Hi, we want a portable tennis ball launcher in next year's catalogue, for tennis schools, clubs and coaches who train players without a partner. Count on 4,000 a year. One coach carries it from the car to the court, so 8.5 kg at most without balls. For travel it should be no more than 600 mm high on a 450 x 350 mm footprint; in use it may stand 900 mm high. It holds 100 balls and takes any regulation ball, 65.4 to 68.6 mm across and about 58 g.

It should throw at 100 km/h even when the battery is nearly flat, with or without topspin and backspin, a ball every 2 s, each to a different spot. From the middle of the baseline it has to reach both singles sidelines anywhere beyond the net (the court is 23.77 m long, 8.23 m wide for singles), and go from 10° drives up to 40° lobs. I want four hours on a charge, counting 40 W on average with the pauses, and a battery that comes off for charging indoors.

It lives outdoors, in dew, the odd shower, felt and grit. Balls will be hit back at it at up to 100 km/h. Kids crowd round these things, so nothing at the front may draw in a finger. A player alone at the far end must be able to start a drill without walking over or putting down the racket, and read the machine's state from the net, 12 m away. Clubs do their own small repairs, so it has to come apart with ordinary hand tools.

# The design

**Thirty-two joules a ball**

I size the throw for 120 km/h, and keep that speed down to 18 V, so that a nearly flat battery still throws 100 with one wheel slowed for spin. At 33.3 m/s a 58 g ball carries ½ x 0.058 x 33.3² = 32 J and kicks back with 0.058 x 33.3 = 1.9 N s. A full load weighs 5.8 kg, or 57 N.

Compressed air needs little pressure: 32 J over a 0.3 m barrel is 107 N, or 30 kPa on the ball. But it needs a compressor, and gives no spin. One wheel against a fixed rail rolls the ball, which then leaves at half the tread speed; that takes 67 m/s, or 12,700 rpm on a 100 mm wheel, and every ball spins. Two wheels, one above the other, throw flat at equal speeds and with spin at unequal ones.

The wheels are 100 mm across and 50 wide, with a 45 mm gap that squeezes any legal ball by 20 to 24 mm. At 7,600 rpm the treads run at 40 m/s. Rim, tread and motor rotor have about 0.00052 kg m² of inertia, so half the kick at 50 mm radius slows each wheel by 0.97 x 0.05 / 0.00052 = 93 rad/s, an eighth. With slip, that leaves the 33 m/s. An outrunner of 0.2 N m on each wheel restores the speed in about 0.25 s, and somewhat more slowly near the top.

The rims are die-cast in A380 and turned all over; polyurethane is moulded onto them and trued to the bore. At this speed the wheels need balancing to about 2 g mm.

**Aiming without tipping the balls out**

The sidelines just past the net lie atan(4.115 / 11.885) = 19° off the centre line. I take 25° each way, and 5 to 45° of elevation.

Tilting the whole machine would spill the hopper. Swivelling only the launcher would need an opening of 2 x 190 x tan 25° + 69 = 246 mm in the nose, as wide as the body. So the whole body swivels on its base, and only the launcher tilts, behind a tall slot. Battery and drives then ride in the body, and no cable crosses the swivel.

The body turns on a steel pivot in two 6003 bearings, 23 mm between centres. That is short for tipping loads, so four acetal rollers run on the base further out. Loaded, the machine weighs 153 N, and a sideways push of about 24 N at the hopper's rim tips it; on a side roller, 96 mm out, that makes 24 x 0.75 / 0.096 = 190 N. A child could pull that over, and forward or back it takes only about 32 N; empty, at the 8.5 kg asked for and with feet 123 mm out, 83 x 0.123 / 0.78 = 13 N to the side is enough. So the base needs feet that swing out on all sides in use; their reach for the empty machine, and the greater load on rollers and swivel gears, have to be worked out.

Swivel and tilt each have a worm gear motor and an 18-tooth pinion on a sector of a 144-tooth wheel. Eight times 0.35 N m gives 2.5 N m after losses, at 40°/s. The swivel needs about 1 N m for roller friction and 0.9 N m to start the loaded body in 0.2 s. The tilt holds 1.7 kg about 30 mm ahead of its axis, 0.5 N m. The worms hold both without power.

The middle of the wheel gap lies on a line through the tilt axis, so the kick of a flat shot has no lever on the tilt. A spin shot loads the wheels unequally, and against a locked worm that blow would go through one plastic tooth. The tilt sector therefore turns on the trunnion's flange and drives the cradle through two rubber bushes, 16 x 5 mm, at 56 mm radius. The price is a spin shot that leaves up to about 3° off, an estimate still to be tested, which the drill tables must allow for.

**Getting one ball out of a hundred**

Balls arch over a plain hole unless it is several balls wide, and this body has no room for that. I use a rotor with three pockets, which pass over one drop hole, 74.6 mm at its narrowest. A spring leg over the hole holds back the next ball, and a leaning polyurethane finger on the rotor breaks the arches. With felt friction of 1.0 the heap drags with 57 x 0.065 = 3.7 N m; the gear motor gives 7. At 14 rpm that is a ball every 1.4 s. A fixed chute turns the ball forward into the gap, which stays only 30 mm ahead of the tilt axis at every angle.

**A hopper that folds flat**

The body's rim is 445 mm up, and 100 balls need about 30 litres above it. A fixed bin would stand 780 mm high in the car. Two telescoping tiers would still need 445 + 335 / 2 = 612, over the limit of 600. So each wall has two hinged panels: the upper one folds onto the lower, and the lower one folds in over the rim. The stirring finger is pulled out first and packed separately, since the folded walls lie only about 10 mm above the rotor.

The panels are glass-filled polypropylene. On all but the display's back, grooves from both faces fold a 1.7 mm wall into a 5 mm deep section, stiff without thick plastic. The far wall's hinges sit 6 mm higher, in a second bore, so that one moulding serves both sides and they fold flat. Coiled pins brake the hinges; snap hooks and leaf catches hold the walls up. The front wall carries 16 x 16 LEDs, 105 mm high, with ribs before and behind the board that lead a ball's blow past them.

**Frame and skin**

A 3 mm floor plate and two folded 2 mm uprights in 5052 aluminium carry the loads. They are laser-cut, so the bearing and motor holes need no press tool. Spring pins, in holes drilled in a jig after bending, locate the uprights, so that the tilt bearings line up. At 4,000 a year the covers, base and hopper are injection moulded, with 2.5 mm walls on the body's skin. Shells and shoulder are PC-ABS; the front cheeks, which face the player, are polycarbonate. The shoulder's front boss has a plain opaque cover.

The machine is lifted by ledges over the vent scoops, up to 29 mm deep. The 168 Wh battery sits in a rear notch: press the latch, pull the loop. The wheel leads leave the cradle on the side away from the wheels and cross to the frame near the tilt axis. A wrist remote with a microphone and one talk key leaves the racket hand free.

**Assembly and repair**

Pivot and swivel sector go on the base, then tray and rollers, then the floor plate with its hub. The cradle is built aside and lowered in before the near upright. Chute, main board, dock and feeder follow, then the skin, the hopper and the battery. Cross-head and hex screws hold most of it. A wheel change means taking off the hopper, the shoulder, the near side, the feeder, the slot surround, the dock and the near upright, so it is workshop work.

**Check against the brief**

- **Mass:** missed. The groups add up to about 9.8 kg against 8.5: body 5.7, hopper and display 1.5, cradle 0.9, wheels 0.8, base 0.6, feed rotor and finger 0.3. Frame, skin and hopper must lose 1.3 kg, and whatever the other changes add; how thin they can get before returned balls break them has to be worked out.
- **Size:** met. 780 mm open against 900, about 508 folded against 600, and 405 x 311 in plan with the body straight against 450 x 350.
- **100 balls:** to be tested. The largest balls fill 57% of the hopper's volume, so it is brimful. Very rough or wet balls may still jam the feeder.
- **Speed:** to be tested. At 18 V the wheels still make about 7,600 rpm, which gives 120 km/h if the slip is as assumed.
- **Spin:** to be tested. The wheel motors are wound for 460 rpm per volt. With 380 they would make only 6,300 rpm at 18 V, just enough for 100 km/h with both flat out, and slowing one would cost ball speed. Now one wheel can run at 7,600 and the other at 5,000: the mean is still 6,300, and the treads differ by 13.6 m/s, which turns a 67 mm ball at 13.6 / 0.067 = 203 rad/s, or 1,900 rpm, less whatever slips. The price is a fifth more motor current, 10 A each, for which the bridges are rated. The brake resistor is 1 ohm, since with 1.5 the wheels would take half as long again to stop. The controller holds the wheels to 7,600 rpm on a full battery too.
- **Rate and aim:** met between shots of similar speed. At 18 V a ball takes 1.7 s and the full swivel 50 / 33 = 1.5 s, plus about 0.2 s to start and stop; 25° each way and 5 to 45° cover the request. Going from a soft lob straight to a full-speed drive also means speeding up the wheels, and whether 2 s is enough for that is to be tested.
- **Four hours:** to be tested. 40 W takes 160 of the pack's 168 Wh, a margin of 5% that cold or ageing uses up. So the pack needs 3 Ah cells instead of 2.6, which give 194 Wh in the same room. Top-speed fire without pauses draws more.
- **Removable battery:** met; it unlatches by hand and has its own charging socket.
- **Weather:** to be tested. The vents have mesh. Dew forms inside too, so the circuit boards are varnished, all but the sockets, the microphone and the talk key's switch. Felt and grit can reach the tilt gears and bearings through the slot, which the test must cover.
- **Returned balls,** 22 J each: missed at the front wall, the rest to be tested. A ball pushes this wall the way it folds, against catches that give way at 1.2 N m below and 0.3 above; even over a full radian they would absorb only 1.2 and 0.3 J. With no balls behind it the wall is knocked in, so it needs locks.
- **Fingers:** missed. The guard stands 4 mm off the lower tread, the slot's sill 17 mm and the spacers within reach 20. The guard has no window, which would leave tread within reach. A plain top edge would be 12 mm from a tread that runs toward it, enough to draw in a child's finger, so a lip is bent inward there and leaves 3 mm. But on a 40° lob some 70 mm of the lower tread lies bare below the guard and runs down toward the sill, where a finger can still be drawn in. A longer guard, which follows the wheel round and clears the sill at every elevation, has to be worked out before sale. Sill and spacers are also nearer than the 25 mm that ISO 13854 gives for a finger, and the bare upper tread runs up past a spacer, so the upper wheel needs a guard too.
- **Remote start and reading at 12 m:** to be tested on court, once the remote has a cell to power it.
- **Hand tools:** met for the screwed pieces. The hinge pins need a punch, and the pressed bearings and glued pinions a workshop.
- **4,000 a year:** the processes suit it; not costed. Wheel balancing has to be bought in.

Three more weak spots. A flat top-speed shot can push the machine back 3 mm: 1.9 N s on 9.8 kg is 0.2 m/s, stopped at a friction of 0.6. Over a full hopper that adds up to some 0.2 m and spoils the aim, so the new feet must also grip the court. Twisting the loaded body by hand until the feet slip takes 0.6 x 153 x 0.207 = 19 N m, or 2.4 N m at the swivel gear motor, seven times its rating; that drive needs a slip clutch. And there is no separate emergency stop, only the master switch on the far side, which also brakes the wheels. A stop button that does the same must go where anyone beside or behind the machine can hit it. Its circuit, which has to cut off the battery and carry 15 A of braking current, has to be worked out.

The longer lower guard, the upper wheel's guard, the swing-out feet, the stop button, the wall locks, the slip clutch, the 3 Ah cells and the remote's cell aren't in the model that follows yet. I can't release it before they are in and the weight is down.

design.py (build123d, millimetres) builds the pieces and their assembly, and ends with product, the parts list, where each made piece names the folder of its shop programs. Its other words: bodies: what moves as one, the first standing still; joins: how the copies of a body hold; joints: a tree, each at 0 in the pose drawn; holds_by: the pair that keeps a setting, or hand, or load; loose: taken away before the rest moves; stops: copies that meet at the end of a range; couples: gears, screws, belts and cables; cables: drawn only; order: each copy with the way it comes from, and how far; show: about six seconds of the product at work; beside: lies by the product; limbs: a latch, tab or flap that bends as part of its piece; carries: the load of its use; yearly: how many are made in a year; spec: the ratings, loads, sizes and flows of such a product; drives: what moves each axis; tools: tool points with their payload. Part 1 of 4:

FILE: design.py
"""Portable tennis ball launcher: two throwing wheels in a tilting cradle, a pocket feeder and a folding hopper on a swivel base."""
from functools import cache
from math import atan2, comb, cos, degrees, radians, sin, sqrt, tan

from build123d import *


# Mouldings and their screws
WALL, DRAFT, SEAM = 2.5, 1, 0.4
PILOT, CLEAR3, CLEAR4 = 2.3, 3.4, 4.5  # for ST2.9 thread-forming screws, M3 and M4
BOSS_D, SINK_D, SINK_H = 6.6, 5.5, 1.3

# Skin of the body: height, front, start and end of the flat side, rear, half width
SKIN_ROWS = [(20, -192, -72, 112, 202, 122.5), (60, -191.5, -72, 117, 213, 122.5), (110, -190.5, -72, 117, 211, 122.5),
             (220, -188.5, -72, 112, 202, 122.5), (290, -186.5, -72, 111, 200, 121.8), (350, -181.5, -74, 110, 198, 120.9),
             (390, -171, -80, 110, 196.5, 120.3), (420, -158, -88, 110, 195, 119.85), (436, -153, -91, 110, 194, 119.6),
             (452, -151, -92, 110, 193, 119.35)]
SIDE_Y, SKIRT_Z, RIM_Z = 122.5, 26, 445
SHOULDER_SEAM = [(-200, 278), (-76, 295), (-58, 305), (-29, 337), (-9, 342), (110, 361), (144, 371), (147, 420), (230, 420)]
CHEEK_SEAM = [(109, SKIRT_Z), (109, 82), (-42, 82), (-77, 118), (-77, 294.9)]
NOTCH, NOTCH_R, NOTCH_BLEND = [(240, 72), (135, 159), (121, 180), (121, 268), (135, 295), (240, 408)], 20, 4
REAR_BEVEL = [(152, RIM_Z), (222, 414), (222, 470), (100, 468)]
VENT = [(-57, 218), (114, 216), (114, 347), (-24, 324), (-57, 292)]
VENT_FLOOR = [(-57, 29), (30, 23), (106, 0)]  # x, depth; the machine is carried by the ledges over these scoops
GRILLE, GRILLE_PITCH, GRILLE_D = [(-44, 228), (-24, 225), (-2, 244), (4, 310), (-14, 316), (-44, 288)], 6.5, 4
MESH, MESH_AT, MESH_T = (62, 102, 6), (-19, 271), 0.5  # water-repellent, behind each grille
HATCH = [(-65, 125), (-28, 93), (106, 93), (106, 210), (-65, 210)]
HATCH_SCREWS, HATCH_PEGS = [(-56, 200), (98, 201)], [(-18, 104), (60, 104)]
FINGER_X, FINGER_Z, FINGER_DEPTH = (-3, 50), (163, 204), 8
MODULE_BAY = (-9, 118, 66, 208)  # opening behind the hatch
FRAME_POSTS = [(-30, 150), (85, 180), (85, 112)]  # side shell to upright
CHEEK_TABS = [(-86, 135), (-86, 205), (-86, 275)]
TAIL_TABS = [(0, 73), (92, 73)]
TAB_Y = 112
SEAM_TABS = [(20, 347), (134, 368)]  # behind the shoulder's edge
SHOULDER_SCREW = (134, 386)
SHOULDER_POST = (-156, 66)
SCOOP, SCOOP_Y = [(-40, 394), (27, 394), (42, 408), (42, 423), (68, 460), (-68, 460), (-42, 423)], 116  # in each shoulder
NECK_X, NECK_HALF, NECK_END, NECK_Z = -149, 78, -106, 431  # the shoulder steps back round the front, under the display
RIM_RIBS = ((9.5, 36, 83, 104), (32, 54))  # under the side hinges and the end hinges
CAMERA_HALF, CAMERA_TOP, CAMERA_X, CAMERA_LEAN = 37, 424, -170, 9.5
CAMERA_COVER = (64, 30, 9)
SWITCH_AT, SWITCH_Y, SWITCH_HOLE = (146, 82), 103, (30, 22)  # master switch, far side
RESISTOR_AT, RESISTOR_HOLES = (85, 76), [(-9.9, -9.15), (9.9, 9.15)]  # brake resistor, on the far upright
SLOT_HALF, SLOT_Z, SLOT_R = 56, (56, 357), (10, 34)
THROAT_HALF, THROAT_Z, THROAT_R = 42.5, (76, 340), (12, 18)
SLOT_FRONT, SLOT_LEAN = -190.5, 1.25
SILL_HALF, SILL_X = 31, -183.5  # the sill is cut back to stay 17 mm or more from the lower wheel
PAD, PAD_X, PAD_BLEND = [(40, 62), (76, 96), (76, 176), (40, 210)], -187.6, 16  # flat beside the slot, on each cheek
BAND_TOP, BAND_PROUD = 52, 0.8  # along the foot of each cheek
LIP = [(-62, SKIRT_Z), (62, SKIRT_Z), (54, 55.5), (-54, 55.5)]
LIP_X, TRAY_TOP, TRAY_WALL = -192.5, 56, 2
MOUTH = (262, 208, 30)  # opening of the deck

# Base and swivel
BASE_PLAN, BASE_Z, BASE_WALL = (-190, -72, 84, 178, 121), (7, 24), 2.5
FEET = [(-165, 124.5, 62), (163, 123, 45)]  # x, y, splay
FOOT_R, FOOT_TOP, LEG_LENGTH = 20, 17, 52
RIB_RINGS = (34, 96)
SWIVEL_RANGE = 25
PIVOT_D, PIVOT_SPIGOT, PIVOT_SEAT_Z = 17, 14, 14
HUB_Z, HUB_D, HUB_FLANGE, HUB_CIRCLE = (29, 62), 42, 64, 27
SWIVEL_BEARING = (17, 35, 10, 22.8)  # 6003: bore, outside, width, inner ring
SHAFT_BEARING = (8, 22, 7, 12.5)  # 608
SEAT_GRIP = 0.01  # light press seats in aluminium, with retaining compound
ROLLER_D, ROLLER_W, ROLLER_PIN = 16, 8, (4, 24)
ROLLERS = [(138, 0), (96, 90), (138, 180), (96, 270)]  # radius, angle

# Gears, with the same teeth on swivel and tilt
MODULE, PINION_TEETH, WHEEL_TEETH, SECTOR_TEETH, BACKLASH = 1, 18, 144, 23, 0.25
CENTRES = MODULE * (PINION_TEETH + WHEEL_TEETH) / 2
RATIO = WHEEL_TEETH // PINION_TEETH
SECTOR_IN, SECTOR_H, SECTOR_FIX = 47, 7.5, 58
SECTOR_SCREWS, SECTOR_PEGS = (-20, 20), (-10.5, 10.5)
PINION_W, GEAR_SHAFT, GEAR_FLAT, GEAR_SHAFT_L = 6.5, 6, 2.5, 12
GEARBOX_HOLES = [(x, y) for x in (-9, 24) for y in (-9, 9)]  # JGY-370 worm gearmotor
SWIVEL_MOTOR_TURN, TILT_PINION_AT = 35, 25
SENSOR_HOLES = (-8.5, 8.5)

# The tilt sector turns on the near trunnion and drives the cradle through two rubber bushes, which keep a spin shot's kick from the teeth and the worm
BUSH_CIRCLE, BUSH_D, BUSH_L, BUSH_GRIP, BUSH_WALL = 56, 16, 5, 0.3, 2
SLEEVE_D, SLEEVE_L, SECTOR_FLOAT = 6, 6, 0.2  # the screws tighten on the sleeves, and leave the sector free under their washers
SECTOR_EYE_R, SECTOR_EYE_TURN, SECTOR_EYE_PLAY, SECTOR_RIM_R = 18, 104, 0.3, 68.5

# Frame
FLOOR_Z, PLATE_T, SHEET_T, BEND_R = 34, 3, 2, 2
FLOOR_TOP = FLOOR_Z + PLATE_T
FLOOR = [(-160, 24), (-106, 78), (-60, 78), (-46, 103), (-24, 112), (24, 112), (46, 103), (60, 78), (106, 78), (160, 24)]
TRAY_SCREWS = [(x, y) for x in (-122, 122) for y in (-44, 44)][:3] + [(-40, 95), (-40, -95), (40, 95), (40, -95)]
UPRIGHT_Y, FLANGE_Y, FLANGE_LEG = 54, 66, 22
UPRIGHT_OUT = UPRIGHT_Y + SHEET_T
FRAME_FRONT, FRAME_REAR, FRAME_TOP = -169, 108, 365.5
FOOT_SPAN, FOOT_SCREWS, FOOT_PINS, FOOT_PIN = (-108, 99), (-100, 0, 82), (-84, 92), (4, 8)
TOP_TABS, DECK_SCREWS = [(-163, -112), (-72, -14), (14, 70)], (-52, 60)  # a driver reaches the foot between the tabs
SLOT_EARS, DOCK_TABS, DOCK_SCREW_Y = (76, 300), (202, 254), 46
BOARD_SIZE, BOARD_AT, BOARD_HOLE_IN, BOARD_T, STANDOFF_L = (160, 100), (-5, 272), 5, 1.6, 8
BOARD_HOLES = [(sx * (BOARD_SIZE[0] / 2 - BOARD_HOLE_IN), sy * (BOARD_SIZE[1] / 2 - BOARD_HOLE_IN)) for sx in (-1, 1) for sy in (-1, 1)]
SOCKETS = {"battery": (-63.5, -42), "switch": (-60, -11.5), "stop": (-73, 24), "upper wheel": (-25, -43), "lower wheel": (35, -43), "upper hall": (-28, 8), "lower hall": (-10, 8),
           "swivel home": (8, 8), "tilt home": (20, 8), "ball": (32, 8), "swivel": (67, 6), "tilt": (67, 21.5), "feed": (67, 37), "display": (38, 44.5)}

# Launcher. In the cradle, x points along the shot and y toward the upper wheel.
# At 7600 rpm the treads run at 40 m/s; they lose an eighth of that to the ball, which leaves at 120 km/h after slip.
TILT_AT, TILT, TILT_RANGE = (-66, 163), 38, (5, 45)
WHEEL_D, WHEEL_W, WHEEL_GAP, WHEEL_AHEAD, RIM_D = 100, 50, 45, 30, 86
WHEELS = [(WHEEL_AHEAD, s * (WHEEL_D + WHEEL_GAP) / 2) for s in (1, -1)]
CRADLE_Y = 40
CRADLE_OUT = CRADLE_Y + PLATE_T
SPACERS = [(30, 147), (100, 98), (-28, -95)]  # the two that a finger reaches stand 20 mm off the tread
GUARD_X, GUARD_Y, GUARD_SCREWS = 86, (-88, -42), [(55, -49), (68, -58)]
GUARD_LIP = (34, 11)  # half width and depth of the lip on the guard's top edge, which ends 3 mm off the tread
BUFFER_R, STOP_D, STOP_L = 55, 7, 15
LEAD_WAYS, LEAD_HOLE = [(-8, 72), (-8, -72)], 20  # take the motors' leads out of the cradle, away from the wheels
MOTOR_D, MOTOR_FACE, MOTOR_CIRCLE, BELL_CIRCLE = 50, -8, 15, 12
HOUSING_D, HOUSING_FLANGE, HOUSING_CIRCLE, TRUNNION_CIRCLE, FLANGE_T = 27, 46, 18.5, 10, 4
TRUNNION_FLANGE = 28

# Feeder and chute
DROP_X, POCKET_CIRCLE, POCKET_D, POCKETS = 62, 58, 73, 3
POCKET_STRETCH, POCKET_LEDGE = 8, 14  # a pocket is a ball deep; its ledge pushes the ball below the middle, so that it can't bind on the floor
ROTOR_X = DROP_X - POCKET_CIRCLE
WELL_D, WELL_Z, FUNNEL_Z, DROP_Z = 201, FRAME_TOP + WALL, 436, 336
ROTOR_D, ROTOR_Z, ROTOR_WALL, ROTOR_TURN = 197, 372, 2, 60
ROTOR_TOP = [(ROTOR_D / 2, 63), (POCKET_CIRCLE, 59), (17, 64), (0, 64)]  # dished toward the pockets
FEED_HOLES, FEED_BOSS = [(x, y) for x in (9, -31) for y in (-14, 14)], 14  # 5840 worm gearmotor
FEED_BOX, FEED_SHAFT, FEED_FLAT, FEED_FLAT_Z, FEED_SHAFT_L = (-38, -20, 20, 20), 8, 3, 3, 15
FEED_CAN_D, FEED_CAN_Z = 31, -19
DECK_RIB_T, DECK_RIB_H, DECK_RIB_DRAFT = 1.9, 18, 0.5  # under the well's floor; they lead the stirrer's leverage from the gearbox to the uprights
DECK_RIB_Y, DECK_RIB_END, DECK_RIB_X = FEED_BOX[3] + 1.6, UPRIGHT_Y - 2, (-95, 32)  # two run along the gearbox, the others out toward the Deck screws
DECK_CROSS_RIBS, DECK_BRACE_AT = (-36, -44, DECK_SCREWS[0]), (0, 26)
ROTOR_RELIEF = (40, 5)  # the underside rises from that radius to the rim, clear of the screw heads when the rotor leans
STIRRER, STIRRER_TIP, STIRRER_KNEE, STIRRER_L, STIRRER_LEAN = (15, 18), 11, 56, 122, 35
STIRRER_OUT = 420  # until it is clear of the hopper
SEPARATOR_D, SEPARATOR_Z, SEPARATOR_TIP, SEPARATOR_TAIL = 2.5, 439, 18, 17
COIL_R, COIL_TURNS, COIL_PITCH = 8.5, 4.25, 2.6
COIL_AT, COIL_WELL, COIL_POST_Z = (118, COIL_R), (96, -16, 128, 30), 440.5
COIL_FOOT = SEPARATOR_Z - COIL_TURNS * COIL_PITCH
CHUTE_R, CHUTE_Z, CHUTE_TURN, CHUTE_HALF, CHUTE_WALL = 67.5, 212.5, 115, 36.5, 2  # the ball leaves it at the middle of the tilt range
CHUTE_POSTS = [(54, 308), (54, 228), (12, 150)]
BALL_EYE = (56, 275)

# Battery and dock
BATTERY_Z, BATTERY_X, BATTERY_HALF = 221, (114, 136, 181), (62, 61)
BATTERY_SCREWS = [(y, z) for y in (-48, 48) for z in (-49, 49)]
PLUG_Z, JACK_Z, DOCK_WALL, LATCH_HALF = -48, 48, 2.2, 11
PULL = (46, 14, 17)  # loop on the back of the battery: width, band, height

# Hopper. On a panel, x runs along its hinge, y up the panel and z outward
PANEL_T, PANEL_WALL, GROOVE_PITCH, GROOVE_W = 5, 1.7, 12.2, (3.6, 6.8)  # grooves outside and inside
KNUCKLE_R, EDGE, PIN_D, PIN_L, KNUCKLE_GAP = 4.5, 5, 3.1, 40, 0.3  # a pin is 3.15 or more when free, and is drawn partly squeezed
PIN_TIGHT, PIN_SNUG = 2.9, 3  # a coiled pin is fast in the first bore, and brakes the panel in the second
SIDE_HINGE, SIDE_LEAN, SIDE_KINK, SIDE_LENGTH = (114.8, 450), 10, -9, 180
STAGGER = 6  # the far wall's pins sit that much higher, in a second bore, so that it folds flat onto the near one
END_HINGE, END_LENGTH, END_HEEL, REAR_LEAN = (143, 472), 155, 20, 8.5
FRONT_SET, REAR_SET = 5, 8  # from the lower hinge to the panel's inner face
SIDE_LOW_KNUCKLES, SIDE_TOP_KNUCKLES = (60, 82, 105), (56, 78, 101)
END_LOW_KNUCKLES, END_TOP_KNUCKLES = (38, 55, 72), (53, 75, 97)
TONGUE, LOW_TONGUE, KNUCKLE_HEEL = 13, 26, 9  # the stops, from their hinges
HOOK_HALF, HOOK_T, HOOK_L, HOOK_BARB, HOOK_CATCH = 8, 1.3, 9.4, 0.5, 0.8  # snaps a lower wall upright
LEAF_HALF, LEAF_L, LEAF_SLIT, LEAF_LIFT = 8, 12, 1.5, 0.65  # clicks an upper panel upright
LOWER_SIDE = [(107, EDGE), (124, 30), (125, 72), (136, 86), (136, 150), (117, SIDE_LENGTH - EDGE)]
UPPER_SIDE = [(119, EDGE), (136, 24), (136, 84), (126, 98), (126, 145), (118, 153)]
LOWER_END = [(95, -END_HEEL), (122, 9), (122, 126), (98, END_LENGTH - EDGE)]
LOWER_REAR = LOWER_END[:2] + [(122, 96), (128, 104), (128, 144), (122, END_LENGTH - EDGE)]
UPPER_END = [(110, EDGE), (128, 21), (128, 153)]
EAR_REACH, EAR_ROOT, EAR_TIP = 17, 83, (100, 138)  # the ears of an upper end panel turn 45 degrees in, round the corners
EDGE_NOTCH = 4  # in the top of an upper end panel, for the lower hinge when folded
SCREEN, SCREEN_Y, DISPLAY_DEPTH, PANE_T = (136, 120, 11), 63, 15, 1.5
DISPLAY_SCREWS = [(x, SCREEN_Y + y) for x in (-76, 76) for y in (-46, 46)]
DISPLAY_BOARD, DISPLAY_BOARD_Z, PIXELS, PIXEL_PITCH = (166, 122), 5, 16, 7
DISPLAY_HOLES = [(x, y - SCREEN_Y) for x, y in DISPLAY_SCREWS]
DISPLAY_DRIVER, DRIVER_ROOM = (-70, 0), (20, 20, 2.5)
DISPLAY_SOCKET, DISPLAY_WAY, RIM_WAY, WAY_D = (-66, -57), (-21, -6), (-139, 21), 10  # the ways pass the lead's JST GH plug
PANE_RIBS, BACK_RIBS = [2 * PIXEL_PITCH * k + 0.5 for k in range(-3, 4)], (-63, -32, -10, 10, 32, 63)  # lead a ball's blow past the LEDs

# Wrist remote
REMOTE, REMOTE_R, REMOTE_WALL, REMOTE_AT = (34, 46), 7, 1.5, (250, -170)
REMOTE_WAIST, REMOTE_SEAT, REMOTE_SEAM, REMOTE_H = 4.5, 4.9, 11.4, 13
REMOTE_BOARD, REMOTE_BOARD_Z, REMOTE_BOARD_T, REMOTE_SCREWS = (28, 40), 6, 1, [(-10.5, 16.5), (10.5, -16.5)]
KEY_AT, KEY_SIZE, KEY_TRAVEL = (5.5, 10.5), (16, 17), 0.55
KEY_SWITCH_H, KEY_GAP = 1.55, 0.2  # ALPS SKQG on its solder; it closes after 0.25
KEY_SWITCH_TOP = REMOTE_BOARD_Z + REMOTE_BOARD_T + KEY_SWITCH_H
BAND_W, BAND_DEPTH, BAND_T, BAND_BAR = 22, 54, 1.5, (26.4, 2, 29, REMOTE_WAIST)


# Shapes that many features share
def polar(r, angle):
    return r * cos(radians(angle)), r * sin(radians(angle))


def rect(x0, y0, x1, y1):
    return [(x0, y0), (x1, y0), (x1, y1), (x0, y1)]


def centred(size, at=(0, 0)):
    return rect(at[0] - size[0] / 2, at[1] - size[1] / 2, at[0] + size[0] / 2, at[1] + size[1] / 2)


def both_sides(half):
    """An outline that is symmetric about x = 0, from its right half."""
    return half + [(-x, y) for x, y in reversed(half)]


def winding(points):
    return 1 if sum(a[0] * b[1] - b[0] * a[1] for a, b in zip(points, points[1:] + points[:1])) > 0 else -1


def grown(points, by):
    """An outline with all its edges moved outward."""
    turn, out = winding(points), []
    for a, b, c in zip(points[-1:] + points[:-1], points, points[1:] + points[:1]):
        m, n = (Vector(q[1] - p[1], p[0] - q[0]).normalized() * turn for p, q in ((a, b), (b, c)))
        move = (m + n) * (by / (1 + m.dot(n)))
        out.append((b[0] + move.X, b[1] + move.Y))
    return out


def span(points, x):
    """Lowest and highest point of an outline at x."""
    cuts = [a[1] + (b[1] - a[1]) * (x - a[0]) / (b[0] - a[0]) for a, b in zip(points, points[1:] + points[:1]) if (a[0] < x) != (b[0] < x)]
    return (min(cuts), max(cuts)) if cuts else (1, 0)


def level(z):
    return Plane.XY.offset(z)


def side(y):
    """The plane at y, with coordinates x and z; it faces -y."""
    return Plane.XZ.offset(-y)


def across(x):
    """The plane at x, with coordinates y and z; it faces +x."""
    return Plane.YZ.offset(x)


def facing(point, way):
    return Location(Plane(point, z_dir=way))


def shape_of(points, r=0):
    """A sketch of an outline; r rounds all corners, or each by its own radius."""
    with BuildSketch() as sketch:
        Polygon(*points[::winding(points)], align=None)
        for corner, radius in zip(points, r if isinstance(r, (list, tuple)) else [r] * len(points)):
            if radius:
                fillet(sketch.vertices().sort_by_distance((*corner, 0))[0], radius)
    return sketch.sketch


def prism(plane, points, depth, draft=0, r=0):
    """An outline extruded from a plane, narrowing by its draft."""
    with BuildPart() as part:
        extrude(shape_of(points, r), amount=abs(depth), taper=draft)
    return plane * (part.part if depth > 0 else part.part.mirror(Plane.XY))


def spun(profile):
    """An (r, z) outline revolved about z."""
    with BuildPart() as part:
        with BuildSketch(Plane.XZ):
            Polygon(*profile, align=None)
        revolve(axis=Axis.Z)
    return part.part


def post(d, z0, z1, draft=0):
    """A round post along z that is d across at z0."""
    return spun([(0, z0), (d / 2, z0), (d / 2 - abs(z1 - z0) * tan(radians(draft)), z1), (0, z1)])


def countersink(depth):
    """Seat and clearance hole for an ST2.9 countersunk screw, down from z = 0."""
    return spun([(0, 2), (SINK_D / 2 + 0.15, 2), (SINK_D / 2, 0), (1.6, -SINK_H + 0.15), (1.6, -depth), (0, -depth)])


def rounded(plane, w, h, r):
    with BuildSketch(plane) as sketch:
        RectangleRounded(w, h, r)
    return sketch.sketch


def ruled(*sections):
    return Solid.make_loft([s.faces()[0].outer_wire() for s in sections], ruled=True)


# The skin
def skin_row(z, inset=0):
    """Plan sizes of the skin at a height, on curves through the rows that never overshoot them."""
    rates = [[(v - u) / (b[0] - a[0]) for u, v in zip(a, b)] for a, b in zip(SKIN_ROWS, SKIN_ROWS[1:])]
    slopes = [rates[0], *([2 * p * q / (p + q) if p * q > 0 else 0 for p, q in zip(a, b)] for a, b in zip(rates, rates[1:])), rates[-1]]
    k = max(i for i, row in enumerate(SKIN_ROWS[:-1]) if row[0] <= z)
    h = SKIN_ROWS[k + 1][0] - SKIN_ROWS[k][0]
    t = (z - SKIN_ROWS[k][0]) / h
    _, front, start, end, rear, half = [(1 + 2 * t) * (1 - t) ** 2 * a + t * (1 - t) ** 2 * h * p + t * t * (3 - 2 * t) * b + t * t * (t - 1) * h * q
                                        for a, b, p, q in zip(SKIN_ROWS[k], SKIN_ROWS[k + 1], slopes[k], slopes[k + 1])]
    return front + inset, start, end, rear - inset, half - inset


def corner_poles(front, start, end, rear, half):
    """Control points of the front and the rear corner; the rear leans in from the middle for draft."""
    a, b = start - front, rear - end
    return ([(front, 0), (front, 0.45 * half), (front, 0.72 * half), (front + 0.22 * a, half), (front + 0.55 * a, half), (start, half)],
            [(end, half), (end + 0.45 * b, half), (end + 0.8 * b, half), (rear - 2, 0.68 * half), (rear - 1.3, 0.42 * half), (rear, 0)])


def plan(z, sizes):
    nose, tail = corner_poles(*sizes)
    edges = []
    for s in (1, -1):
        a, b = ([Vector(x, s * y, z) for x, y in poles] for poles in (nose, tail))
        runs = [a, [a[-1], b[0]], b]
        edges += [Edge.make_bezier(*run[::s]) if len(run) > 2 else Edge.make_line(*run[::s]) for run in runs[::s]]
    return Wire(edges)


def plan_inset(sizes, by):
    return sizes[0] + by, sizes[1], sizes[2], sizes[3] - by, sizes[4] - by


def plan_prism(sizes, z0, z1, inset0, inset1):
    return Solid.make_loft([plan(z0, plan_inset(sizes, inset0)), plan(z1, plan_inset(sizes, inset1))], ruled=True)


def rear_corner_y(x, z):
    """Half width of the skin on its rear corner."""
    poles = corner_poles(*skin_row(z))[1]
    curve = [[sum(comb(5, i) * t ** i * (1 - t) ** (5 - i) * p[k] for i, p in enumerate(poles)) for k in (0, 1)] for t in (n / 400 for n in range(401))]
    return min(curve, key=lambda p: abs(p[0] - x))[1]


@cache
def skin(inset=0):
    low, high, steps = SKIN_ROWS[0][0], SKIN_ROWS[-1][0], 24
    return Solid.make_loft([plan(z, skin_row(z, inset)) for z in (low + (high - low) * k / steps for k in range(steps + 1))])


def vent_floor(k, inset=0):
    """The plane of the steep or the gentle part of the near vent scoop's floor; it faces outward."""
    (x0, d0), (x1, d1) = VENT_FLOOR[k:k + 2]
    return Plane((x0, d0 - SIDE_Y, 0), x_dir=(x1 - x0, d1 - d0, 0), z_dir=(d1 - d0, x0 - x1, 0)).offset(-inset)


@cache
def flank(inset, switch_pocket=False):
    """The skin with the battery notch, vent scoop and hatch recess of the near side, moved in by inset."""
    with BuildPart() as part:
        add(skin(inset))
        add(prism(side(-SIDE_Y - 5), grown(NOTCH, inset), -SIDE_Y - 8, DRAFT, [0, *[NOTCH_R + inset] * 4, 0]), mode=Mode.SUBTRACT)
        blend = [side(y) * shape_of(grown(NOTCH, by + 1.2 * inset), [0, *[NOTCH_R + by + inset] * 4, 0]) for y, by in ((-SIDE_Y - 1, NOTCH_BLEND), (2 * NOTCH_BLEND - SIDE_Y, -1))]
        add(ruled(*blend), mode=Mode.SUBTRACT)
        scoop = prism(side(-SIDE_Y - 2), grown(VENT, inset), -VENT_FLOOR[0][1] - 8, 4, 8 + inset)
        add(scoop.split(vent_floor(0, inset)).split(vent_floor(1, inset)), mode=Mode.SUBTRACT)
        add(prism(side(-SIDE_Y - 2), grown(HATCH, 0.8 + inset), -2 - WALL - inset, 2, 6 + inset), mode=Mode.SUBTRACT)
        if switch_pocket:
            x, z = SWITCH_AT
            add(prism(side(-SIDE_Y - 2), grown(rect(x - 21, z - 17, x + 21, z + 17), inset), SWITCH_Y - SIDE_Y - 2 - inset, 3, 5 + inset), mode=Mode.SUBTRACT)
    return part.part


CAMERA_FACE = Plane((CAMERA_X, 0, CAMERA_TOP), x_dir=(0, -1, 0), z_dir=(-cos(radians(CAMERA_LEAN)), 0, sin(radians(CAMERA_LEAN))))


@cache
def crown(inset):
    """The skin with the flat rim, neck, rear bevel, side scoops and camera boss, moved in by inset."""
    with BuildPart() as part:
        add(skin(inset))
        split(bisect_by=level(RIM_Z - inset), keep=Keep.BOTTOM)
        add(prism(side(150), grown(REAR_BEVEL, inset), 300), mode=Mode.SUBTRACT)
        step = [(NECK_X - 20, NECK_Z - 3), (NECK_END, NECK_Z + 6), (NECK_END + 1, RIM_Z + 5), (NECK_X - 20, RIM_Z + 5)]
        neck = [plan_prism((NECK_X + 1, *skin_row(RIM_Z)[1:]), NECK_Z - 10, RIM_Z + 10, inset, inset + 0.6),
                prism(level(NECK_Z - 10), grown(rect(NECK_X, -NECK_HALF, NECK_END, NECK_HALF), -inset), 34, DRAFT, 6 - inset)]
        add(prism(side(150), grown(step, inset), 300) - neck, mode=Mode.SUBTRACT)
        ledge = [(SCOOP_Y + 0.9, SCOOP[0][1]), (SCOOP_Y + 12, SCOOP[0][1] - 16), (SCOOP_Y + 12, RIM_Z + 5), (SCOOP_Y - 0.08, RIM_Z + 5)]
        sides = [side(y) * shape_of(grown(SCOOP, by + inset / 2), [6 + by, 6 + by, 6 + by, 0, 0, 0, 0]) for y, by in ((SCOOP_Y - inset - 0.5, -0.5), (SCOOP_Y - inset + 9, 11))]
        scoop = prism(across(-90), grown(ledge, inset), 180) & ruled(*sides)
        add([scoop, scoop.mirror(Plane.XZ)], mode=Mode.SUBTRACT)
        face = grown([(-CAMERA_HALF - 8, -100), (CAMERA_HALF + 8, -100), (CAMERA_HALF + 4, 2), (-CAMERA_HALF - 4, 2)], -inset)
        add(prism(CAMERA_FACE.offset(-26), face, 26 - inset, 7, [0, 0, 12 - inset, 12 - inset]))
    return part.part


def slot_outline(half, heights, radii, by=0):
    return shape_of(rect(-half - by, heights[0] - by, half + by, heights[1] + by), [radii[0] + by] * 2 + [radii[1] + by] * 2)


def shoulder_region(by):
    """All that lies above the shoulder's seam and outside the launch slot."""
    region = prism(side(250), grown([(-300, SHOULDER_SEAM[0][1])] + SHOULDER_SEAM + [(300, SHOULDER_SEAM[-1][1] + 0.5), (300, 560), (-300, 560)], by), 500)
    top, half = SLOT_Z[1] + SEAM / 2 - by, SLOT_HALF + SEAM / 2 - by
    return region - prism(across(-320), [(-half - 1.6, 200), (half + 1.6, 200), (half - 0.3, top), (0.3 - half, top)], 160, r=[0, 0, SLOT_R[1], SLOT_R[1]])


def from_hinge(lean, y, z):
    """A point of a leaning wall: how far outward from its hinge, and how far above it."""
    a = radians(lean)
    return y * sin(a) + z * cos(a), y * cos(a) - z * sin(a)


def lap_face(offset, angle, down, out=0):
    """A point on a stop, which laps a face that lies offset from the hinge and turned by angle."""
    a = radians(angle)
    return -down * cos(a) + (offset + out) * sin(a), down * sin(a) + (offset + out) * cos(a)


SCOOP_LAP = (SCOOP_Y - 0.08 - SIDE_HINGE[0], SIDE_LEAN + 0.95)
# For the near, far, front and rear wall: its lean, and where its hook stands, seen from its (lower) bore
LEANS = (SIDE_LEAN, SIDE_LEAN, 0, REAR_LEAN)
HOOK_ROOTS = [lap_face(*SCOOP_LAP, LOW_TONGUE)] * 2 + [(-END_HEEL, FRONT_SET), (-END_HEEL, REAR_SET)]


def keeper_edge(k):
    """The edge of the shoulder that a wall's hook snaps behind: y before the wall is turned to its heading, and height."""
    (d, z), (y, root) = RIM_EDGES[k][1], HOOK_ROOTS[k]
    out, up = from_hinge(LEANS[k], y - 0.1, root - HOOK_L)
    return -d - out, z + up


def hook_pocket(reach):
    """The room for the near wall's hook, behind its stop tongue."""
    y, z = keeper_edge(0)
    return prism(across(-HOOK_HALF - 0.75), [(y, z), (y - 4.4, z - 2.3), (-reach, z - 2.5), (-reach, RIM_Z - WALL), (y, RIM_Z - WALL)], 2 * HOOK_HALF + 1.5)


def rim_ribs():
    """Ribs that lead the hinges' loads down into the shoulder's wall, and the sills of the side hooks."""
    top, (y, z) = RIM_Z - 1, keeper_edge(0)
    blade = lambda at, depth: prism(level(top), rect(at - 1.05, -220, at + 1.05, 0), -depth, 0.5)
    outlines = [[(y, top), (y, z - 6), (-118, top - 62), (-125, top - 62), (-125, top)], [(-135, top), (-135.2, top - 12), (-170, top - 48), (-180, top - 48), (-180, top)],
                [(-135, top), (-135.2, top - 12), (-146, top - 22), (-200, top - 22), (-200, top)]]
    sill = prism(across(-HOOK_HALF - 1), [(y, z), (y, z - 2.4), (y - 4, z - 4.6), (-SCOOP_Y + 1, z - 4.8), (-SCOOP_Y + 1, z)], 2 * HOOK_HALF + 2)
    ribs = [Rot(0, 0, heading) * sill for heading in (0, 180)]
    for (heading, *_), outline, places in zip(RIM_EDGES, outlines[:1] + outlines, RIM_RIBS[:1] * 2 + RIM_RIBS[1:] * 2):
        ribs += [(Rot(0, 0, heading) * (blade(s * x, 63) & prism(across(-120), outline, 240))) & crown(WALL / 2) for x in places for s in (1, -1)]
    return ribs


def rim_knuckle(d, z, x0, x1, foot):
    """An upright knuckle on the near edge of the rim, d from the middle; foot is its outer half width at the rim."""
    with BuildPart() as part:
        with BuildSketch(across(x0)):
            with BuildLine():
                Polyline((-d - KNUCKLE_R, z), (-d - foot, RIM_Z - 1), (-d + KNUCKLE_R + 0.02 * (z - RIM_Z), RIM_Z - 1), (-d + KNUCKLE_R, z))
                ThreePointArc((-d + KNUCKLE_R, z), (-d, z + KNUCKLE_R), (-d - KNUCKLE_R, z))
            make_face()
        extrude(amount=x1 - x0)
        add(prism(level(RIM_Z - 1), rect(x0, -d - 9, x1, -d + 9), z - RIM_Z + 7, 0.6), mode=Mode.INTERSECT)
    return part.part


def knuckle_spans(knuckles, fixed):
    a, b = knuckles[1:] if fixed else (knuckles[0], knuckles[1] - KNUCKLE_GAP)
    return [(a, b), (-b, -a)]


def pin_bore(d, x0, x1, y=0, z=0):
    return Pos(0, y, z) * Rot(0, 90, 0) * post(d, x0, x1)


# The four edges of the hopper: heading, hinge, knuckles
RIM_EDGES = [(0, SIDE_HINGE, SIDE_LOW_KNUCKLES), (180, (SIDE_HINGE[0], SIDE_HINGE[1] + STAGGER), SIDE_LOW_KNUCKLES),
             (-90, END_HINGE, END_LOW_KNUCKLES), (90, END_HINGE, END_LOW_KNUCKLES)]
FAR_BORE = polar(STAGGER, -SIDE_LEAN)  # on a lower side panel
GATE_PAD = (skin_row(SHOULDER_SEAM[-1][1])[3] + 0.05, SHOULDER_SEAM[-1][1] + 0.4)  # a flat on the rear edge
SHOULDER_SCREW_Y = rear_corner_y(*SHOULDER_SCREW) - 0.4


def shoulder_wells():
    """The two deep screw wells in the front of the shoulder."""
    well = spun([(0, FRAME_TOP - 1), (1.7, FRAME_TOP - 1), (1.7, FRAME_TOP + WALL), (3.1, FRAME_TOP + WALL), (3.85, RIM_Z + 2), (0, RIM_Z + 2)])
    return [Pos(SHOULDER_POST[0], s * SHOULDER_POST[1]) * well for s in (1, -1)]


def shoulder_side_holes():
    return [facing((SHOULDER_SCREW[0], s * SHOULDER_SCREW_Y, SHOULDER_SCREW[1]), (0, s, 0)) * countersink(4) for s in (1, -1)]


def make_shoulder():
    with BuildPart() as part:
        add(crown(0))
        add(crown(WALL), mode=Mode.SUBTRACT)
        add(shoulder_region(-SEAM / 2), mode=Mode.INTERSECT)
        extrude(rounded(level(RIM_Z - 5), *MOUTH), amount=10, mode=Mode.SUBTRACT)
        add(Pos(*RIM_WAY) * post(WAY_D, RIM_Z - WALL, RIM_Z), mode=Mode.SUBTRACT)
        add(rim_ribs())
        add([Rot(0, 0, heading) * hook_pocket(SIDE_Y) for heading in (0, 180)], mode=Mode.SUBTRACT)
        add(prism(level(GATE_PAD[1]), rect(GATE_PAD[0] - 1.5, -4, GATE_PAD[0], 4), 2.2))
        pillars = [Pos(SHOULDER_POST[0], s * SHOULDER_POST[1]) * post(11.4, RIM_Z + 1, FRAME_TOP, 0.6) for s in (1, -1)]
        add([pillar & crown(WALL / 2) for pillar in pillars])
        add(shoulder_wells() + shoulder_side_holes(), mode=Mode.SUBTRACT)
        for k, (heading, (d, z), knuckles) in enumerate(RIM_EDGES):
            turn, foot = Rot(0, 0, heading), KNUCKLE_R + 0.1
            if heading % 180:
                # the neck that the heel of an end panel bears on, notched for the hook, and the hook's keeper
                out, drop = from_hinge(LEANS[k], *HOOK_ROOTS[k])
                at, slope = z + drop, (KNUCKLE_R - out) / drop
                foot, top = out + slope * (at - RIM_Z + 1), out - slope * 5
                neck = prism(across(-knuckles[1]), [(-d - foot, RIM_Z - 1), (-d - foot + 3.4, RIM_Z - 1), (-d - top + 2.4, at + 5), (-d - top, at + 5)], 2 * knuckles[1])
                add(turn * (neck - prism(level(at + 6), rect(-HOOK_HALF - 1, -d - 15, HOOK_HALF + 1, -d + 5), -8, 3)))
                y, high = keeper_edge(k)
                add(turn * prism(across(-HOOK_HALF), [(y + 0.15, RIM_Z - 1), (y, high), (y - 2.3, high - 1.2), (y - 2.45, RIM_Z - 1)], 2 * HOOK_HALF))
            add([turn * rim_knuckle(d, z, a, b, foot) for a, b in knuckle_spans(knuckles, True)])
            if k:  # the tall knuckles are cored from below
                half = 2.6 if heading % 180 else 2
                add([turn * prism(level(RIM_Z - WALL), rect(a + 2.2, -d - half, b - 2.2, -d + half), z - RIM_Z - 1.5, 0.7) for a, b in knuckle_spans(knuckles, True)], mode=Mode.SUBTRACT)
            add([turn * pin_bore(PIN_TIGHT, a, b, -d, z) for a, b in knuckle_spans(knuckles, True)], mode=Mode.SUBTRACT)
    return part.part


def make_camera_cover():
    """An opaque blank in the shoulder's colour."""
    with BuildPart() as part:
        with BuildSketch():
            RectangleRounded(*CAMERA_COVER)
        extrude(amount=PANE_T)
    return part.part


def cheek_tabs():
    """Outline of each tab that a cheek is screwed to, and of the root and the tip of the web that carries it."""
    x, z = CHEEK_SEAM[-1][0] + SEAM / 2, CHEEK_SEAM[1][1] + SEAM / 2
    return ([(rect(u - 6, v - 7, x + 1.5, v + 7), rect(x - 0.05, v - 7.4, x + 2.6, v + 7.4), rect(x - 0.25, v - 7.2, x + 2.4, v + 7.2)) for u, v in CHEEK_TABS]
            + [(rect(u - 7, v - 6, u + 7, z + 1.5), rect(u - 7.4, z - 0.05, u + 7.4, z + 2.6), rect(u - 7.2, z - 0.25, u + 7.2, z + 2.4)) for u, v in TAIL_TABS])


def seam_tabs():
    """Outline of each tab behind the shoulder's edge."""
    return [rect(x - 8, z - 8, x + 8, z + (25 if x == SHOULDER_SCREW[0] else 8)) for x, z in SEAM_TABS]


def dock_opening():
    y, z = BATTERY_HALF[0] + 4, BATTERY_HALF[1] + 2.5
    lean = (y + 1) * tan(radians(3))  # where the mould's halves shut
    return prism(across(100), [(-y, BATTERY_Z - z), (1, BATTERY_Z - z - lean), (1, BATTERY_Z + z + lean), (-y, BATTERY_Z + z)], 60, r=[9, 0, 0, 9])


def frame_wells():
    """Screw wells from the hatch recess down to the upright."""
    well = spun([(0, UPRIGHT_OUT - 1), (1.7, UPRIGHT_OUT - 1), (1.7, UPRIGHT_OUT + WALL), (3.4, UPRIGHT_OUT + WALL), (4.2, SIDE_Y), (0, SIDE_Y)])
    return [side(0) * Pos(x, z) * well for x, z in FRAME_POSTS]


def side_shell(switch_pocket):
    seat = SIDE_Y - WALL
    with BuildPart() as part:
        add(flank(0, switch_pocket))
        add(flank(WALL, switch_pocket), mode=Mode.SUBTRACT)
        region = grown([(230, SKIRT_Z - SEAM / 2), (CHEEK_SEAM[0][0], SKIRT_Z - SEAM / 2)] + CHEEK_SEAM[1:] + SHOULDER_SEAM[2:], -SEAM / 2)
        region = prism(side(-SEAM / 2), region, 150)
        add(region, mode=Mode.INTERSECT)
        add(dock_opening(), mode=Mode.SUBTRACT)
        # tabs for the cheek and behind the shoulder
        for tab, root, tip in cheek_tabs():
            add([prism(side(-TAB_Y), tab, -WALL), ruled(side(2 - SIDE_Y) * shape_of(root), side(WALL - TAB_Y) * shape_of(tip))])
        for tab in (prism(side(-90), outline, 40) for outline in seam_tabs()):
            add((tab & skin(WALL + 0.2)).fuse(tab & region & skin(WALL / 2)) - skin(WALL + 1.9))
        # bosses for the frame, hatch and shoulder screws
        add([side(0) * Pos(x, z) * post(12.6, seat - 1, UPRIGHT_OUT, 0.7) for x, z in FRAME_POSTS])
        add([side(0) * Pos(x, z) * post(BOSS_D, seat - 1, seat - 12, DRAFT) for x, z in HATCH_SCREWS])
        add(side(0) * Pos(*SHOULDER_SCREW) * post(BOSS_D, SHOULDER_SCREW_Y - 3.2, SHOULDER_SCREW_Y - 12, DRAFT))
        add(frame_wells(), mode=Mode.SUBTRACT)
        with BuildSketch(side(-95)):
            with Locations(*HATCH_SCREWS, SHOULDER_SCREW):
                Circle(PILOT / 2)
            with Locations(*HATCH_PEGS):
                Circle(2.2)
            with Locations(*CHEEK_TABS, *TAIL_TABS):
                Circle(CLEAR3 / 2)
            add(shape_of(rect(*MODULE_BAY), 6))
            if switch_pocket:
                with Locations(SWITCH_AT):
                    Rectangle(*SWITCH_HOLE)  # snap-in rocker switch
        extrude(amount=30, mode=Mode.SUBTRACT)
        # vent grille
        rows = [(GRILLE[0][0] + 2 + GRILLE_PITCH * 0.87 * i, GRILLE[0][1] + GRILLE_PITCH * (j + i % 2 / 2)) for i in range(9) for j in range(14)]
        with BuildSketch(side(-90)):
            with Locations(*[(x, z) for x, z in rows if span(GRILLE, x)[0] <= z <= span(GRILLE, x)[1]]):
                Circle(GRILLE_D / 2)
        extrude(amount=22, mode=Mode.SUBTRACT)
    return part.part


def make_near_shell():
    return side_shell(False)


def make_far_shell():
    with BuildPart() as part:
        add(mirror(side_shell(True), Plane.XZ, mode=Mode.PRIVATE))
    return part.part


@cache
def cheek_form(inset):
    """The skin with the flat beside the slot and the band along the foot, moved in by inset."""
    flat = Plane((PAD_X - 0.03 * SLOT_HALF, 0, 0), x_dir=(0.03, -1, 0), z_dir=(-1, -0.03, 0))
    pad = [flat.offset(-inset - back) * shape_of(grown(PAD, by - inset / 2), 6 + by) for back, by in ((0, 0), (1.5 * PAD_BLEND, PAD_BLEND))]
    ramp = [(-200, SKIN_ROWS[0][0]), (CHEEK_SEAM[-1][0], SKIN_ROWS[0][0]), (CHEEK_SEAM[-1][0], BAND_TOP - 3), (-200, BAND_TOP)]
    with BuildPart() as part:
        add(skin(inset))
        add(ruled(*pad))
        if not inset:
            add(skin(-BAND_PROUD) & prism(side(-SLOT_HALF), ramp, 100))
    return part.part


@cache
def make_near_cheek():
    with BuildPart() as part:
        add(cheek_form(0))
        add(cheek_form(WALL), mode=Mode.SUBTRACT)
        region = grown([(-200, SKIRT_Z - SEAM / 2), (CHEEK_SEAM[0][0], SKIRT_Z - SEAM / 2)] + CHEEK_SEAM[1:] + SHOULDER_SEAM[:1], -SEAM / 2)
        add(prism(side(-SLOT_HALF - SEAM - 0.4), region, 100), mode=Mode.INTERSECT)
        add(prism(across(-200), grown(LIP, SEAM), 30), mode=Mode.SUBTRACT)
        with Locations(*[side(0) * Pos(x, z) for x, z in CHEEK_TABS + TAIL_TABS]):
            add(post(BOSS_D, SIDE_Y - 2, TAB_Y, DRAFT))
            add(post(PILOT, TAB_Y, SIDE_Y - WALL - 0.3), mode=Mode.SUBTRACT)
    return part.part


def make_far_cheek():
    with BuildPart() as part:
        add(mirror(make_near_cheek(), Plane.XZ, mode=Mode.PRIVATE))
    return part.part


def make_vent_mesh():
    with BuildPart() as part:
        with BuildSketch():
            RectangleRounded(*MESH)
        extrude(amount=MESH_T)
    return part.part


def finger_recess(inset):
    (x0, x1), (y0, y1) = FINGER_X, FINGER_Z
    hollow = prism(level(WALL + 1), grown(rect(x0, y0 - 8, x1, y1), inset), -FINGER_DEPTH - 5, 5, 3 + inset)
    return hollow.split(Plane((0, y0, WALL - inset), z_dir=(0, FINGER_DEPTH, y1 - y0)))


@cache
def make_near_hatch():
    with BuildPart() as part:
        extrude(shape_of(HATCH, 5.5), amount=WALL, taper=4)
        add(finger_recess(WALL - 0.3).split(level(1), Keep.BOTTOM))
        add(finger_recess(0), mode=Mode.SUBTRACT)
        with Locations(*HATCH_PEGS):
            add(post(4, 0, -2.5, 3))
        with Locations(*[(x, y, WALL - 0.3) for x, y in HATCH_SCREWS]):
            add(countersink(4), mode=Mode.SUBTRACT)
    return part.part


def make_far_hatch():
    with BuildPart() as part:
        add(mirror(make_near_hatch(), Plane.YZ, mode=Mode.PRIVATE))
    return part.part


def slot_section(outline, behind=None):
    """An outline of the slot surround on its back plane, or that far behind its leaning front."""
    if behind is None:
        return outline
    return Pos(0, SLOT_Z[0], FRAME_FRONT - SLOT_FRONT - behind) * Rot(-SLOT_LEAN, 0, 0) * Pos(0, -SLOT_Z[0]) * outline


def slot_rim(by):
    return slot_outline(SLOT_HALF, SLOT_Z, SLOT_R, by)


def slot_throat(by):
    return slot_outline(THROAT_HALF, THROAT_Z, THROAT_R, by)


def slot_channel(inset):
    """The hollow in the back of the surround, inset from its faces."""
    room = ruled(Pos(0, 0, -1) * slot_rim(-inset + 0.1), slot_section(slot_rim(-inset - 0.4), inset))
    return room - ruled(Pos(0, 0, -2) * slot_throat(inset - 0.5), slot_section(slot_throat(inset), 6 + inset / 2), slot_section(slot_rim(-4 + inset / 4), inset - 0.3))


def sill_notch(by):
    return prism(Plane.XY, rect(-SILL_HALF - by, THROAT_Z[0] - 9, SILL_HALF + by, THROAT_Z[0] + 6), FRAME_FRONT - SILL_X, 3)


def make_slot_surround():
    with BuildPart() as part:
        add(ruled(slot_rim(0), slot_section(slot_rim(-0.4), 0)))
        with BuildSketch():
            with Locations(*[(0, z) for z in SLOT_EARS]):
                RectangleRounded(2 * FLANGE_Y + 11, 12, 4)
            with Locations(*[(s * FLANGE_Y, z) for z in SLOT_EARS for s in (1, -1)]):
                Circle(CLEAR3 / 2, mode=Mode.SUBTRACT)
        extrude(amount=WALL)
        add(ruled(Pos(0, 0, -1) * slot_throat(-0.4), slot_section(slot_throat(0), 6), slot_section(slot_rim(-3.5), -0.3)), mode=Mode.SUBTRACT)
        add(slot_channel(2.2), mode=Mode.SUBTRACT)
        add(sill_notch(0), mode=Mode.SUBTRACT)
    return part.part


# Hopper
def grooves(points, limits):
    """Upright grooves, outside and inside by turns, that fold a thin wall into a deep section. A limit is (from x, to x, lowest y, highest y), on both sides."""
    inner, cuts = grown(points, -2.4), []
    for k in range(-21, 22):
        x, half = k * GROOVE_PITCH / 2, GROOVE_W[k % 2] / 2
        ends = [span(inner, x + s * half) for s in (1, -1)] + [(low, high) for a, b, low, high in limits if a - half < abs(x) < b + half]
        low, high = max(e[0] for e in ends), min(e[1] for e in ends)
        if high - low > 20:
            face, way = (0, 1) if k % 2 else (PANEL_T, -1)
            cuts.append(prism(level(face), rect(x - half, low, x + half, high), way * (PANEL_T - PANEL_WALL), 8))
    return cuts


def tongue_section(offset, angle, length=TONGUE, root=4.5, run=10):
    """A stop tongue under a panel; its root runs out up the panel."""
    face = lambda down, out: lap_face(offset, angle, down, out)
    return [(run, 0), (run, PANEL_T), face(0, root), face(length - 0.6, WALL), face(length, 0), face(2, 0), (EDGE, 0)]


def edge_knuckles(knuckles, y, fixed, heel=None):
    """Knuckles on the edge of a panel, about a line in its inner face: fixed ones on top, moving ones below. A heel stops a knuckle right beside its pin."""
    way = -1 if fixed else 1
    with BuildPart() as part:
        for a, b in knuckle_spans(knuckles, fixed):
            with BuildSketch(across(a)):
                with Locations((y, 0)):
                    Circle(KNUCKLE_R)
                add(shape_of(rect(y, 0, y + way * (EDGE + 1.5), PANEL_T)))
                if heel:
                    add([shape_of(heel), shape_of([(-KNUCKLE_R, 0), (EDGE, 0), (0, PANEL_T + 1), (-KNUCKLE_R - 0.1, PANEL_T + 1)])])
                with Locations((y, 0)):
                    Circle((PIN_TIGHT if fixed else PIN_SNUG) / 2, mode=Mode.SUBTRACT)
            extrude(amount=b - a)
    return part.part


LOWER_SIDE_TONGUE = (SIDE_LOW_KNUCKLES[0] - 2, tongue_section(*SCOOP_LAP, LOW_TONGUE, run=13))
UPPER_SIDE_TONGUE, UPPER_END_TONGUE = (44, tongue_section(PANEL_T, SIDE_KINK)), (31, tongue_section(PANEL_T, 0))
SIDE_KNUCKLE_HEEL, END_KNUCKLE_HEEL = (tongue_section(PANEL_T, kink, KNUCKLE_HEEL, 2.8, EDGE + 0.5) for kink in (SIDE_KINK, 0))


def ribbed_panel(points, limits, r=5):
    with BuildPart() as part:
        extrude(shape_of(points, r), amount=PANEL_T, taper=3)
        add(grooves(points, limits), mode=Mode.SUBTRACT)
    return part.part


def tongue(half, section):
    return prism(across(-half), section, 2 * half)

def hook_taper(y, z):
    """The wedge that a hook's two sides lie on, where the mould's halves shut."""
    return prism(level(z + 10), rect(-HOOK_HALF - 0.55, y - 5, HOOK_HALF + 0.55, y + 5), -24, 3.5)


def hook(y, z):
    """A snap hook on a wall's lowest edge, which points inward."""
    crest = z - HOOK_L - HOOK_CATCH
    return tongue(HOOK_HALF, [(y + 0.1, z + 0.5), (y, z - HOOK_L), (y - HOOK_BARB, crest), (y + 0.1, crest - 1.2), (y + HOOK_T - 0.1, crest - 1.2), (y + HOOK_T + 0.2, z + 0.5)]) & hook_taper(y, z)


def leaf_cam(y, kink):
    """The middle knuckle on top of a lower panel, with the ridge that the upper panel's leaf clicks over."""
    crest = KNUCKLE_R + LEAF_LIFT
    with BuildPart() as part:
        with BuildSketch(across(0.5 - LEAF_HALF)):
            with Locations(Pos(y, 0) * Rot(0, 0, kink)):
                Circle(KNUCKLE_R)
                add(shape_of([(0, 0), polar(KNUCKLE_R - 0.1, 44), polar(crest, 68), polar(crest, 75), polar(KNUCKLE_R - 0.1, 83)]))
            add(shape_of([(y, 0), (y, KNUCKLE_R - 0.3), (y - EDGE - 1.5, KNUCKLE_R - 0.3), (y - EDGE - 1.5, 0)]))
        extrude(amount=2 * LEAF_HALF - 1)
        add(prism(level(-KNUCKLE_R), rect(2.5 - LEAF_HALF, y - 2.4, LEAF_HALF - 2.5, y + 2.4), KNUCKLE_R + 2, 3), mode=Mode.SUBTRACT)
    return part.part


LEAF = [(LEAF_L + 1, PANEL_T), (LEAF_L, PANEL_T), (1, 7.1), (-1.4, 7.1), (-2.4, 6.2), (-2.4, 5.5), (-0.6, KNUCKLE_R + 0.05), (0.65, KNUCKLE_R + 0.05), (1.8, 5.35), (LEAF_L, 3.4), (LEAF_L + 1, 3.4)]
LEAF_WINDOW = prism(Plane.XY, rect(-LEAF_HALF - LEAF_SLIT, -KNUCKLE_R, LEAF_HALF + LEAF_SLIT, LEAF_L), 10, DRAFT)


def make_lower_side_panel():
    half, section = LOWER_SIDE_TONGUE
    outline = both_sides([(SCOOP[2][0] - 1, -LOW_TONGUE), (half, -2), (half, 15)])
    with BuildPart() as part:
        add(ribbed_panel(both_sides(LOWER_SIDE), [(0, 105, 14, SIDE_LENGTH - 11), (0, 40, 0, 142)]))
        add(prism(level(PANEL_T), rect(-38, 146, 38, 166), -2.8, 20, 3), mode=Mode.SUBTRACT)  # finger pocket
        add(tongue(half, section) & prism(Plane.XY, outline, 12, DRAFT))
        add([hook(*HOOK_ROOTS[0]), leaf_cam(SIDE_LENGTH, SIDE_KINK)])
        y, z = FAR_BORE
        for s, (a, b) in zip((1, -1), knuckle_spans(SIDE_LOW_KNUCKLES, False)):
            add(prism(level(PANEL_T), rect(s * max(s * a, s * b), 0, s * LOWER_SIDE[1][0], y + EDGE + 0.3), -PANEL_T, 3), mode=Mode.SUBTRACT)  # room for the far knuckle
            with BuildSketch(across(a)):
                Circle(KNUCKLE_R)
                add(shape_of([(0, -KNUCKLE_R), (y + 3, z - 3.5), (y + 4.5, 0), (y + 4.5, PANEL_T), (0, PANEL_T)], [0, 3, 0, 0, 0]))
            extrude(amount=b - a)
            add([pin_bore(PIN_SNUG, a - 1, b + 1, *at) for at in ((0, 0), FAR_BORE)], mode=Mode.SUBTRACT)
        add(edge_knuckles(SIDE_TOP_KNUCKLES, SIDE_LENGTH, True))
    return part.part


def upper_panel(points, knuckles, stop, heel, limits=(), r=5):
    top = max(y for _, y in points)
    with BuildPart() as part:
        add(ribbed_panel(points, [(0, 80, 11, top), (0, 12, 28, top), (0, 40, 0, 124), *limits], r))
        add(prism(Plane.XY, both_sides([(41.5, 126.5), (41.5, top - 9.5), (30, top - 2.6)]), PANEL_T - PANEL_WALL, 8, 2), mode=Mode.SUBTRACT)  # finger hold behind the plain field
        add(tongue(*stop))
        add(edge_knuckles(knuckles, 0, False, heel))
        add(prism(level(PANEL_T), rect(-11, LEAF_L + 2.5, 11, 25), -2, 20, 1.5), mode=Mode.SUBTRACT)  # thumb dent
        add(LEAF_WINDOW, mode=Mode.SUBTRACT)
        add(tongue(LEAF_HALF, LEAF))
    return part.part


def make_upper_side_panel():
    return upper_panel(both_sides(UPPER_SIDE), SIDE_TOP_KNUCKLES, UPPER_SIDE_TONGUE, SIDE_KNUCKLE_HEEL)


def make_upper_end_panel():
    a, _, b = END_LOW_KNUCKLES
    x, top = UPPER_END[-1]
    tip = x + EAR_REACH
    section = [(x - 1, 0), (x, 0), (tip, -EAR_REACH), (tip + 3, -EAR_REACH), (tip + 3, 1 - EAR_REACH), (x + 0.4, PANEL_T - 1.4), (x - 1, PANEL_T)]
    outline = [(x - 3, EAR_ROOT - 3), (tip + 1.8, EAR_TIP[0]), (tip + 1.8, EAR_TIP[1]), (x - 3, top + 1.5)]
    ear = prism(side(top), section, top) & prism(level(-EAR_REACH), outline, EAR_REACH + PANEL_T, DRAFT, [0, 4, 4, 0])
    with BuildPart() as part:
        add(upper_panel(both_sides(UPPER_END), END_TOP_KNUCKLES, UPPER_END_TONGUE, END_KNUCKLE_HEEL, [(a + 3, b + 4, 0, top - EDGE_NOTCH - 2.4)], [5, 5, 0, 0, 5, 5]))
        add([ear, ear.mirror(Plane.YZ)])
        for s in (1, -1):
            notch = [(s * (a - 1), top - EDGE_NOTCH), (s * (b + 1), top - EDGE_NOTCH), (s * (b + 7), top + 3), (s * (a - 7), top + 3)]
            add(prism(level(PANEL_T), grown(notch, 0.2), -PANEL_T, 3), mode=Mode.SUBTRACT)
    return part.part


def back_knuckles(offset):
    """Knuckles that stand behind an end panel, offset from its inner face."""
    with BuildPart() as part:
        for a, b in knuckle_spans(END_LOW_KNUCKLES, False):
            with BuildSketch(across(a)):
                with BuildLine():
                    Polyline((-KNUCKLE_R, -offset), (-KNUCKLE_R - 0.15, 1.5), (KNUCKLE_R + 0.15, 1.5), (KNUCKLE_R, -offset))
                    ThreePointArc((KNUCKLE_R, -offset), (0, -offset - KNUCKLE_R), (-KNUCKLE_R, -offset))
                make_face()
                with Locations((0, -offset)):
                    Circle(PIN_SNUG / 2, mode=Mode.SUBTRACT)
            extrude(amount=b - a)
    return part.part


def knuckle_pockets(offset):
    return [prism(level(PANEL_T), rect(a + 2, -2.4, b - 2, 2.4), 3 - offset - PANEL_T, DRAFT) for a, b in knuckle_spans(END_LOW_KNUCKLES, False)]


def make_rear_panel():
    with BuildPart() as part:
        add(ribbed_panel(both_sides(LOWER_REAR), [(0, 97, -END_HEEL + 4, END_LENGTH - 14), (END_LOW_KNUCKLES[0], END_LOW_KNUCKLES[1], 7, END_LENGTH)]))
        add(back_knuckles(REAR_SET))
        add(knuckle_pockets(REAR_SET), mode=Mode.SUBTRACT)
        add([prism(level(PANEL_T), rect(s * END_LOW_KNUCKLES[0], 2.5 - END_HEEL, s * END_LOW_KNUCKLES[1], -KNUCKLE_R - 1), -2, 8) for s in (1, -1)], mode=Mode.SUBTRACT)
        add([hook(-END_HEEL, 0), leaf_cam(END_LENGTH, 0)])
        add(edge_knuckles(END_TOP_KNUCKLES, END_LENGTH, True))
    return part.part


def make_display_back():
    top = END_LENGTH - EDGE
    with BuildPart() as part:
        extrude(shape_of(both_sides(LOWER_END), 6), amount=WALL, taper=3)
        half = END_TOP_KNUCKLES[2]
        add(prism(level(WALL), rect(-half, top - 7.5, half, top - 0.15), PANEL_T - WALL, 3))  # seat of the upper panel's stops
        add([prism(level(WALL), rect(x - 0.9, -11, x + 0.9, top - 18), DISPLAY_BOARD_Z - WALL, 3) for x in BACK_RIBS])
        add(back_knuckles(FRONT_SET))
        add(knuckle_pockets(FRONT_SET), mode=Mode.SUBTRACT)
        add([hook(-END_HEEL, 0), leaf_cam(END_LENGTH, 0)])
        add(edge_knuckles(END_TOP_KNUCKLES, END_LENGTH, True))
        with Locations(*DISPLAY_SCREWS):
            add(post(7.5, WALL, DISPLAY_BOARD_Z, 3))
        add([Pos(x, y) * Rot(180, 0, 0) * countersink(DISPLAY_BOARD_Z) for x, y in DISPLAY_SCREWS], mode=Mode.SUBTRACT)
        with Locations(DISPLAY_WAY):
            Hole(WAY_D / 2)
    return part.part


def display_form(inset):
    """The bevelled display housing, with the pane's recess, moved in by inset."""
    edge, flat = both_sides([(x, min(y, END_LENGTH - TONGUE)) for x, y in LOWER_END]), both_sides([(74, SCREEN_Y - 69), (81, SCREEN_Y - 62), (81, SCREEN_Y + 62), (74, SCREEN_Y + 69)])
    sections = [(WALL - (inset > 0), edge, -0.15 - inset, 6), (5 - inset / 2, edge, -0.3 - inset, 6), (DISPLAY_DEPTH - inset, flat, -inset / 2, 6)]
    with BuildPart() as part:
        add(ruled(*[level(z) * shape_of(grown(points, by), r - inset) for z, points, by, r in sections]))
        pane = grown(rect(-SCREEN[0] / 2, SCREEN_Y - SCREEN[1] / 2, SCREEN[0] / 2, SCREEN_Y + SCREEN[1] / 2), 0.4 + inset)
        add(prism(level(DISPLAY_DEPTH + 1), pane, -1 - PANE_T - inset, 3, SCREEN[2] + 0.4 + inset), mode=Mode.SUBTRACT)
    return part.part
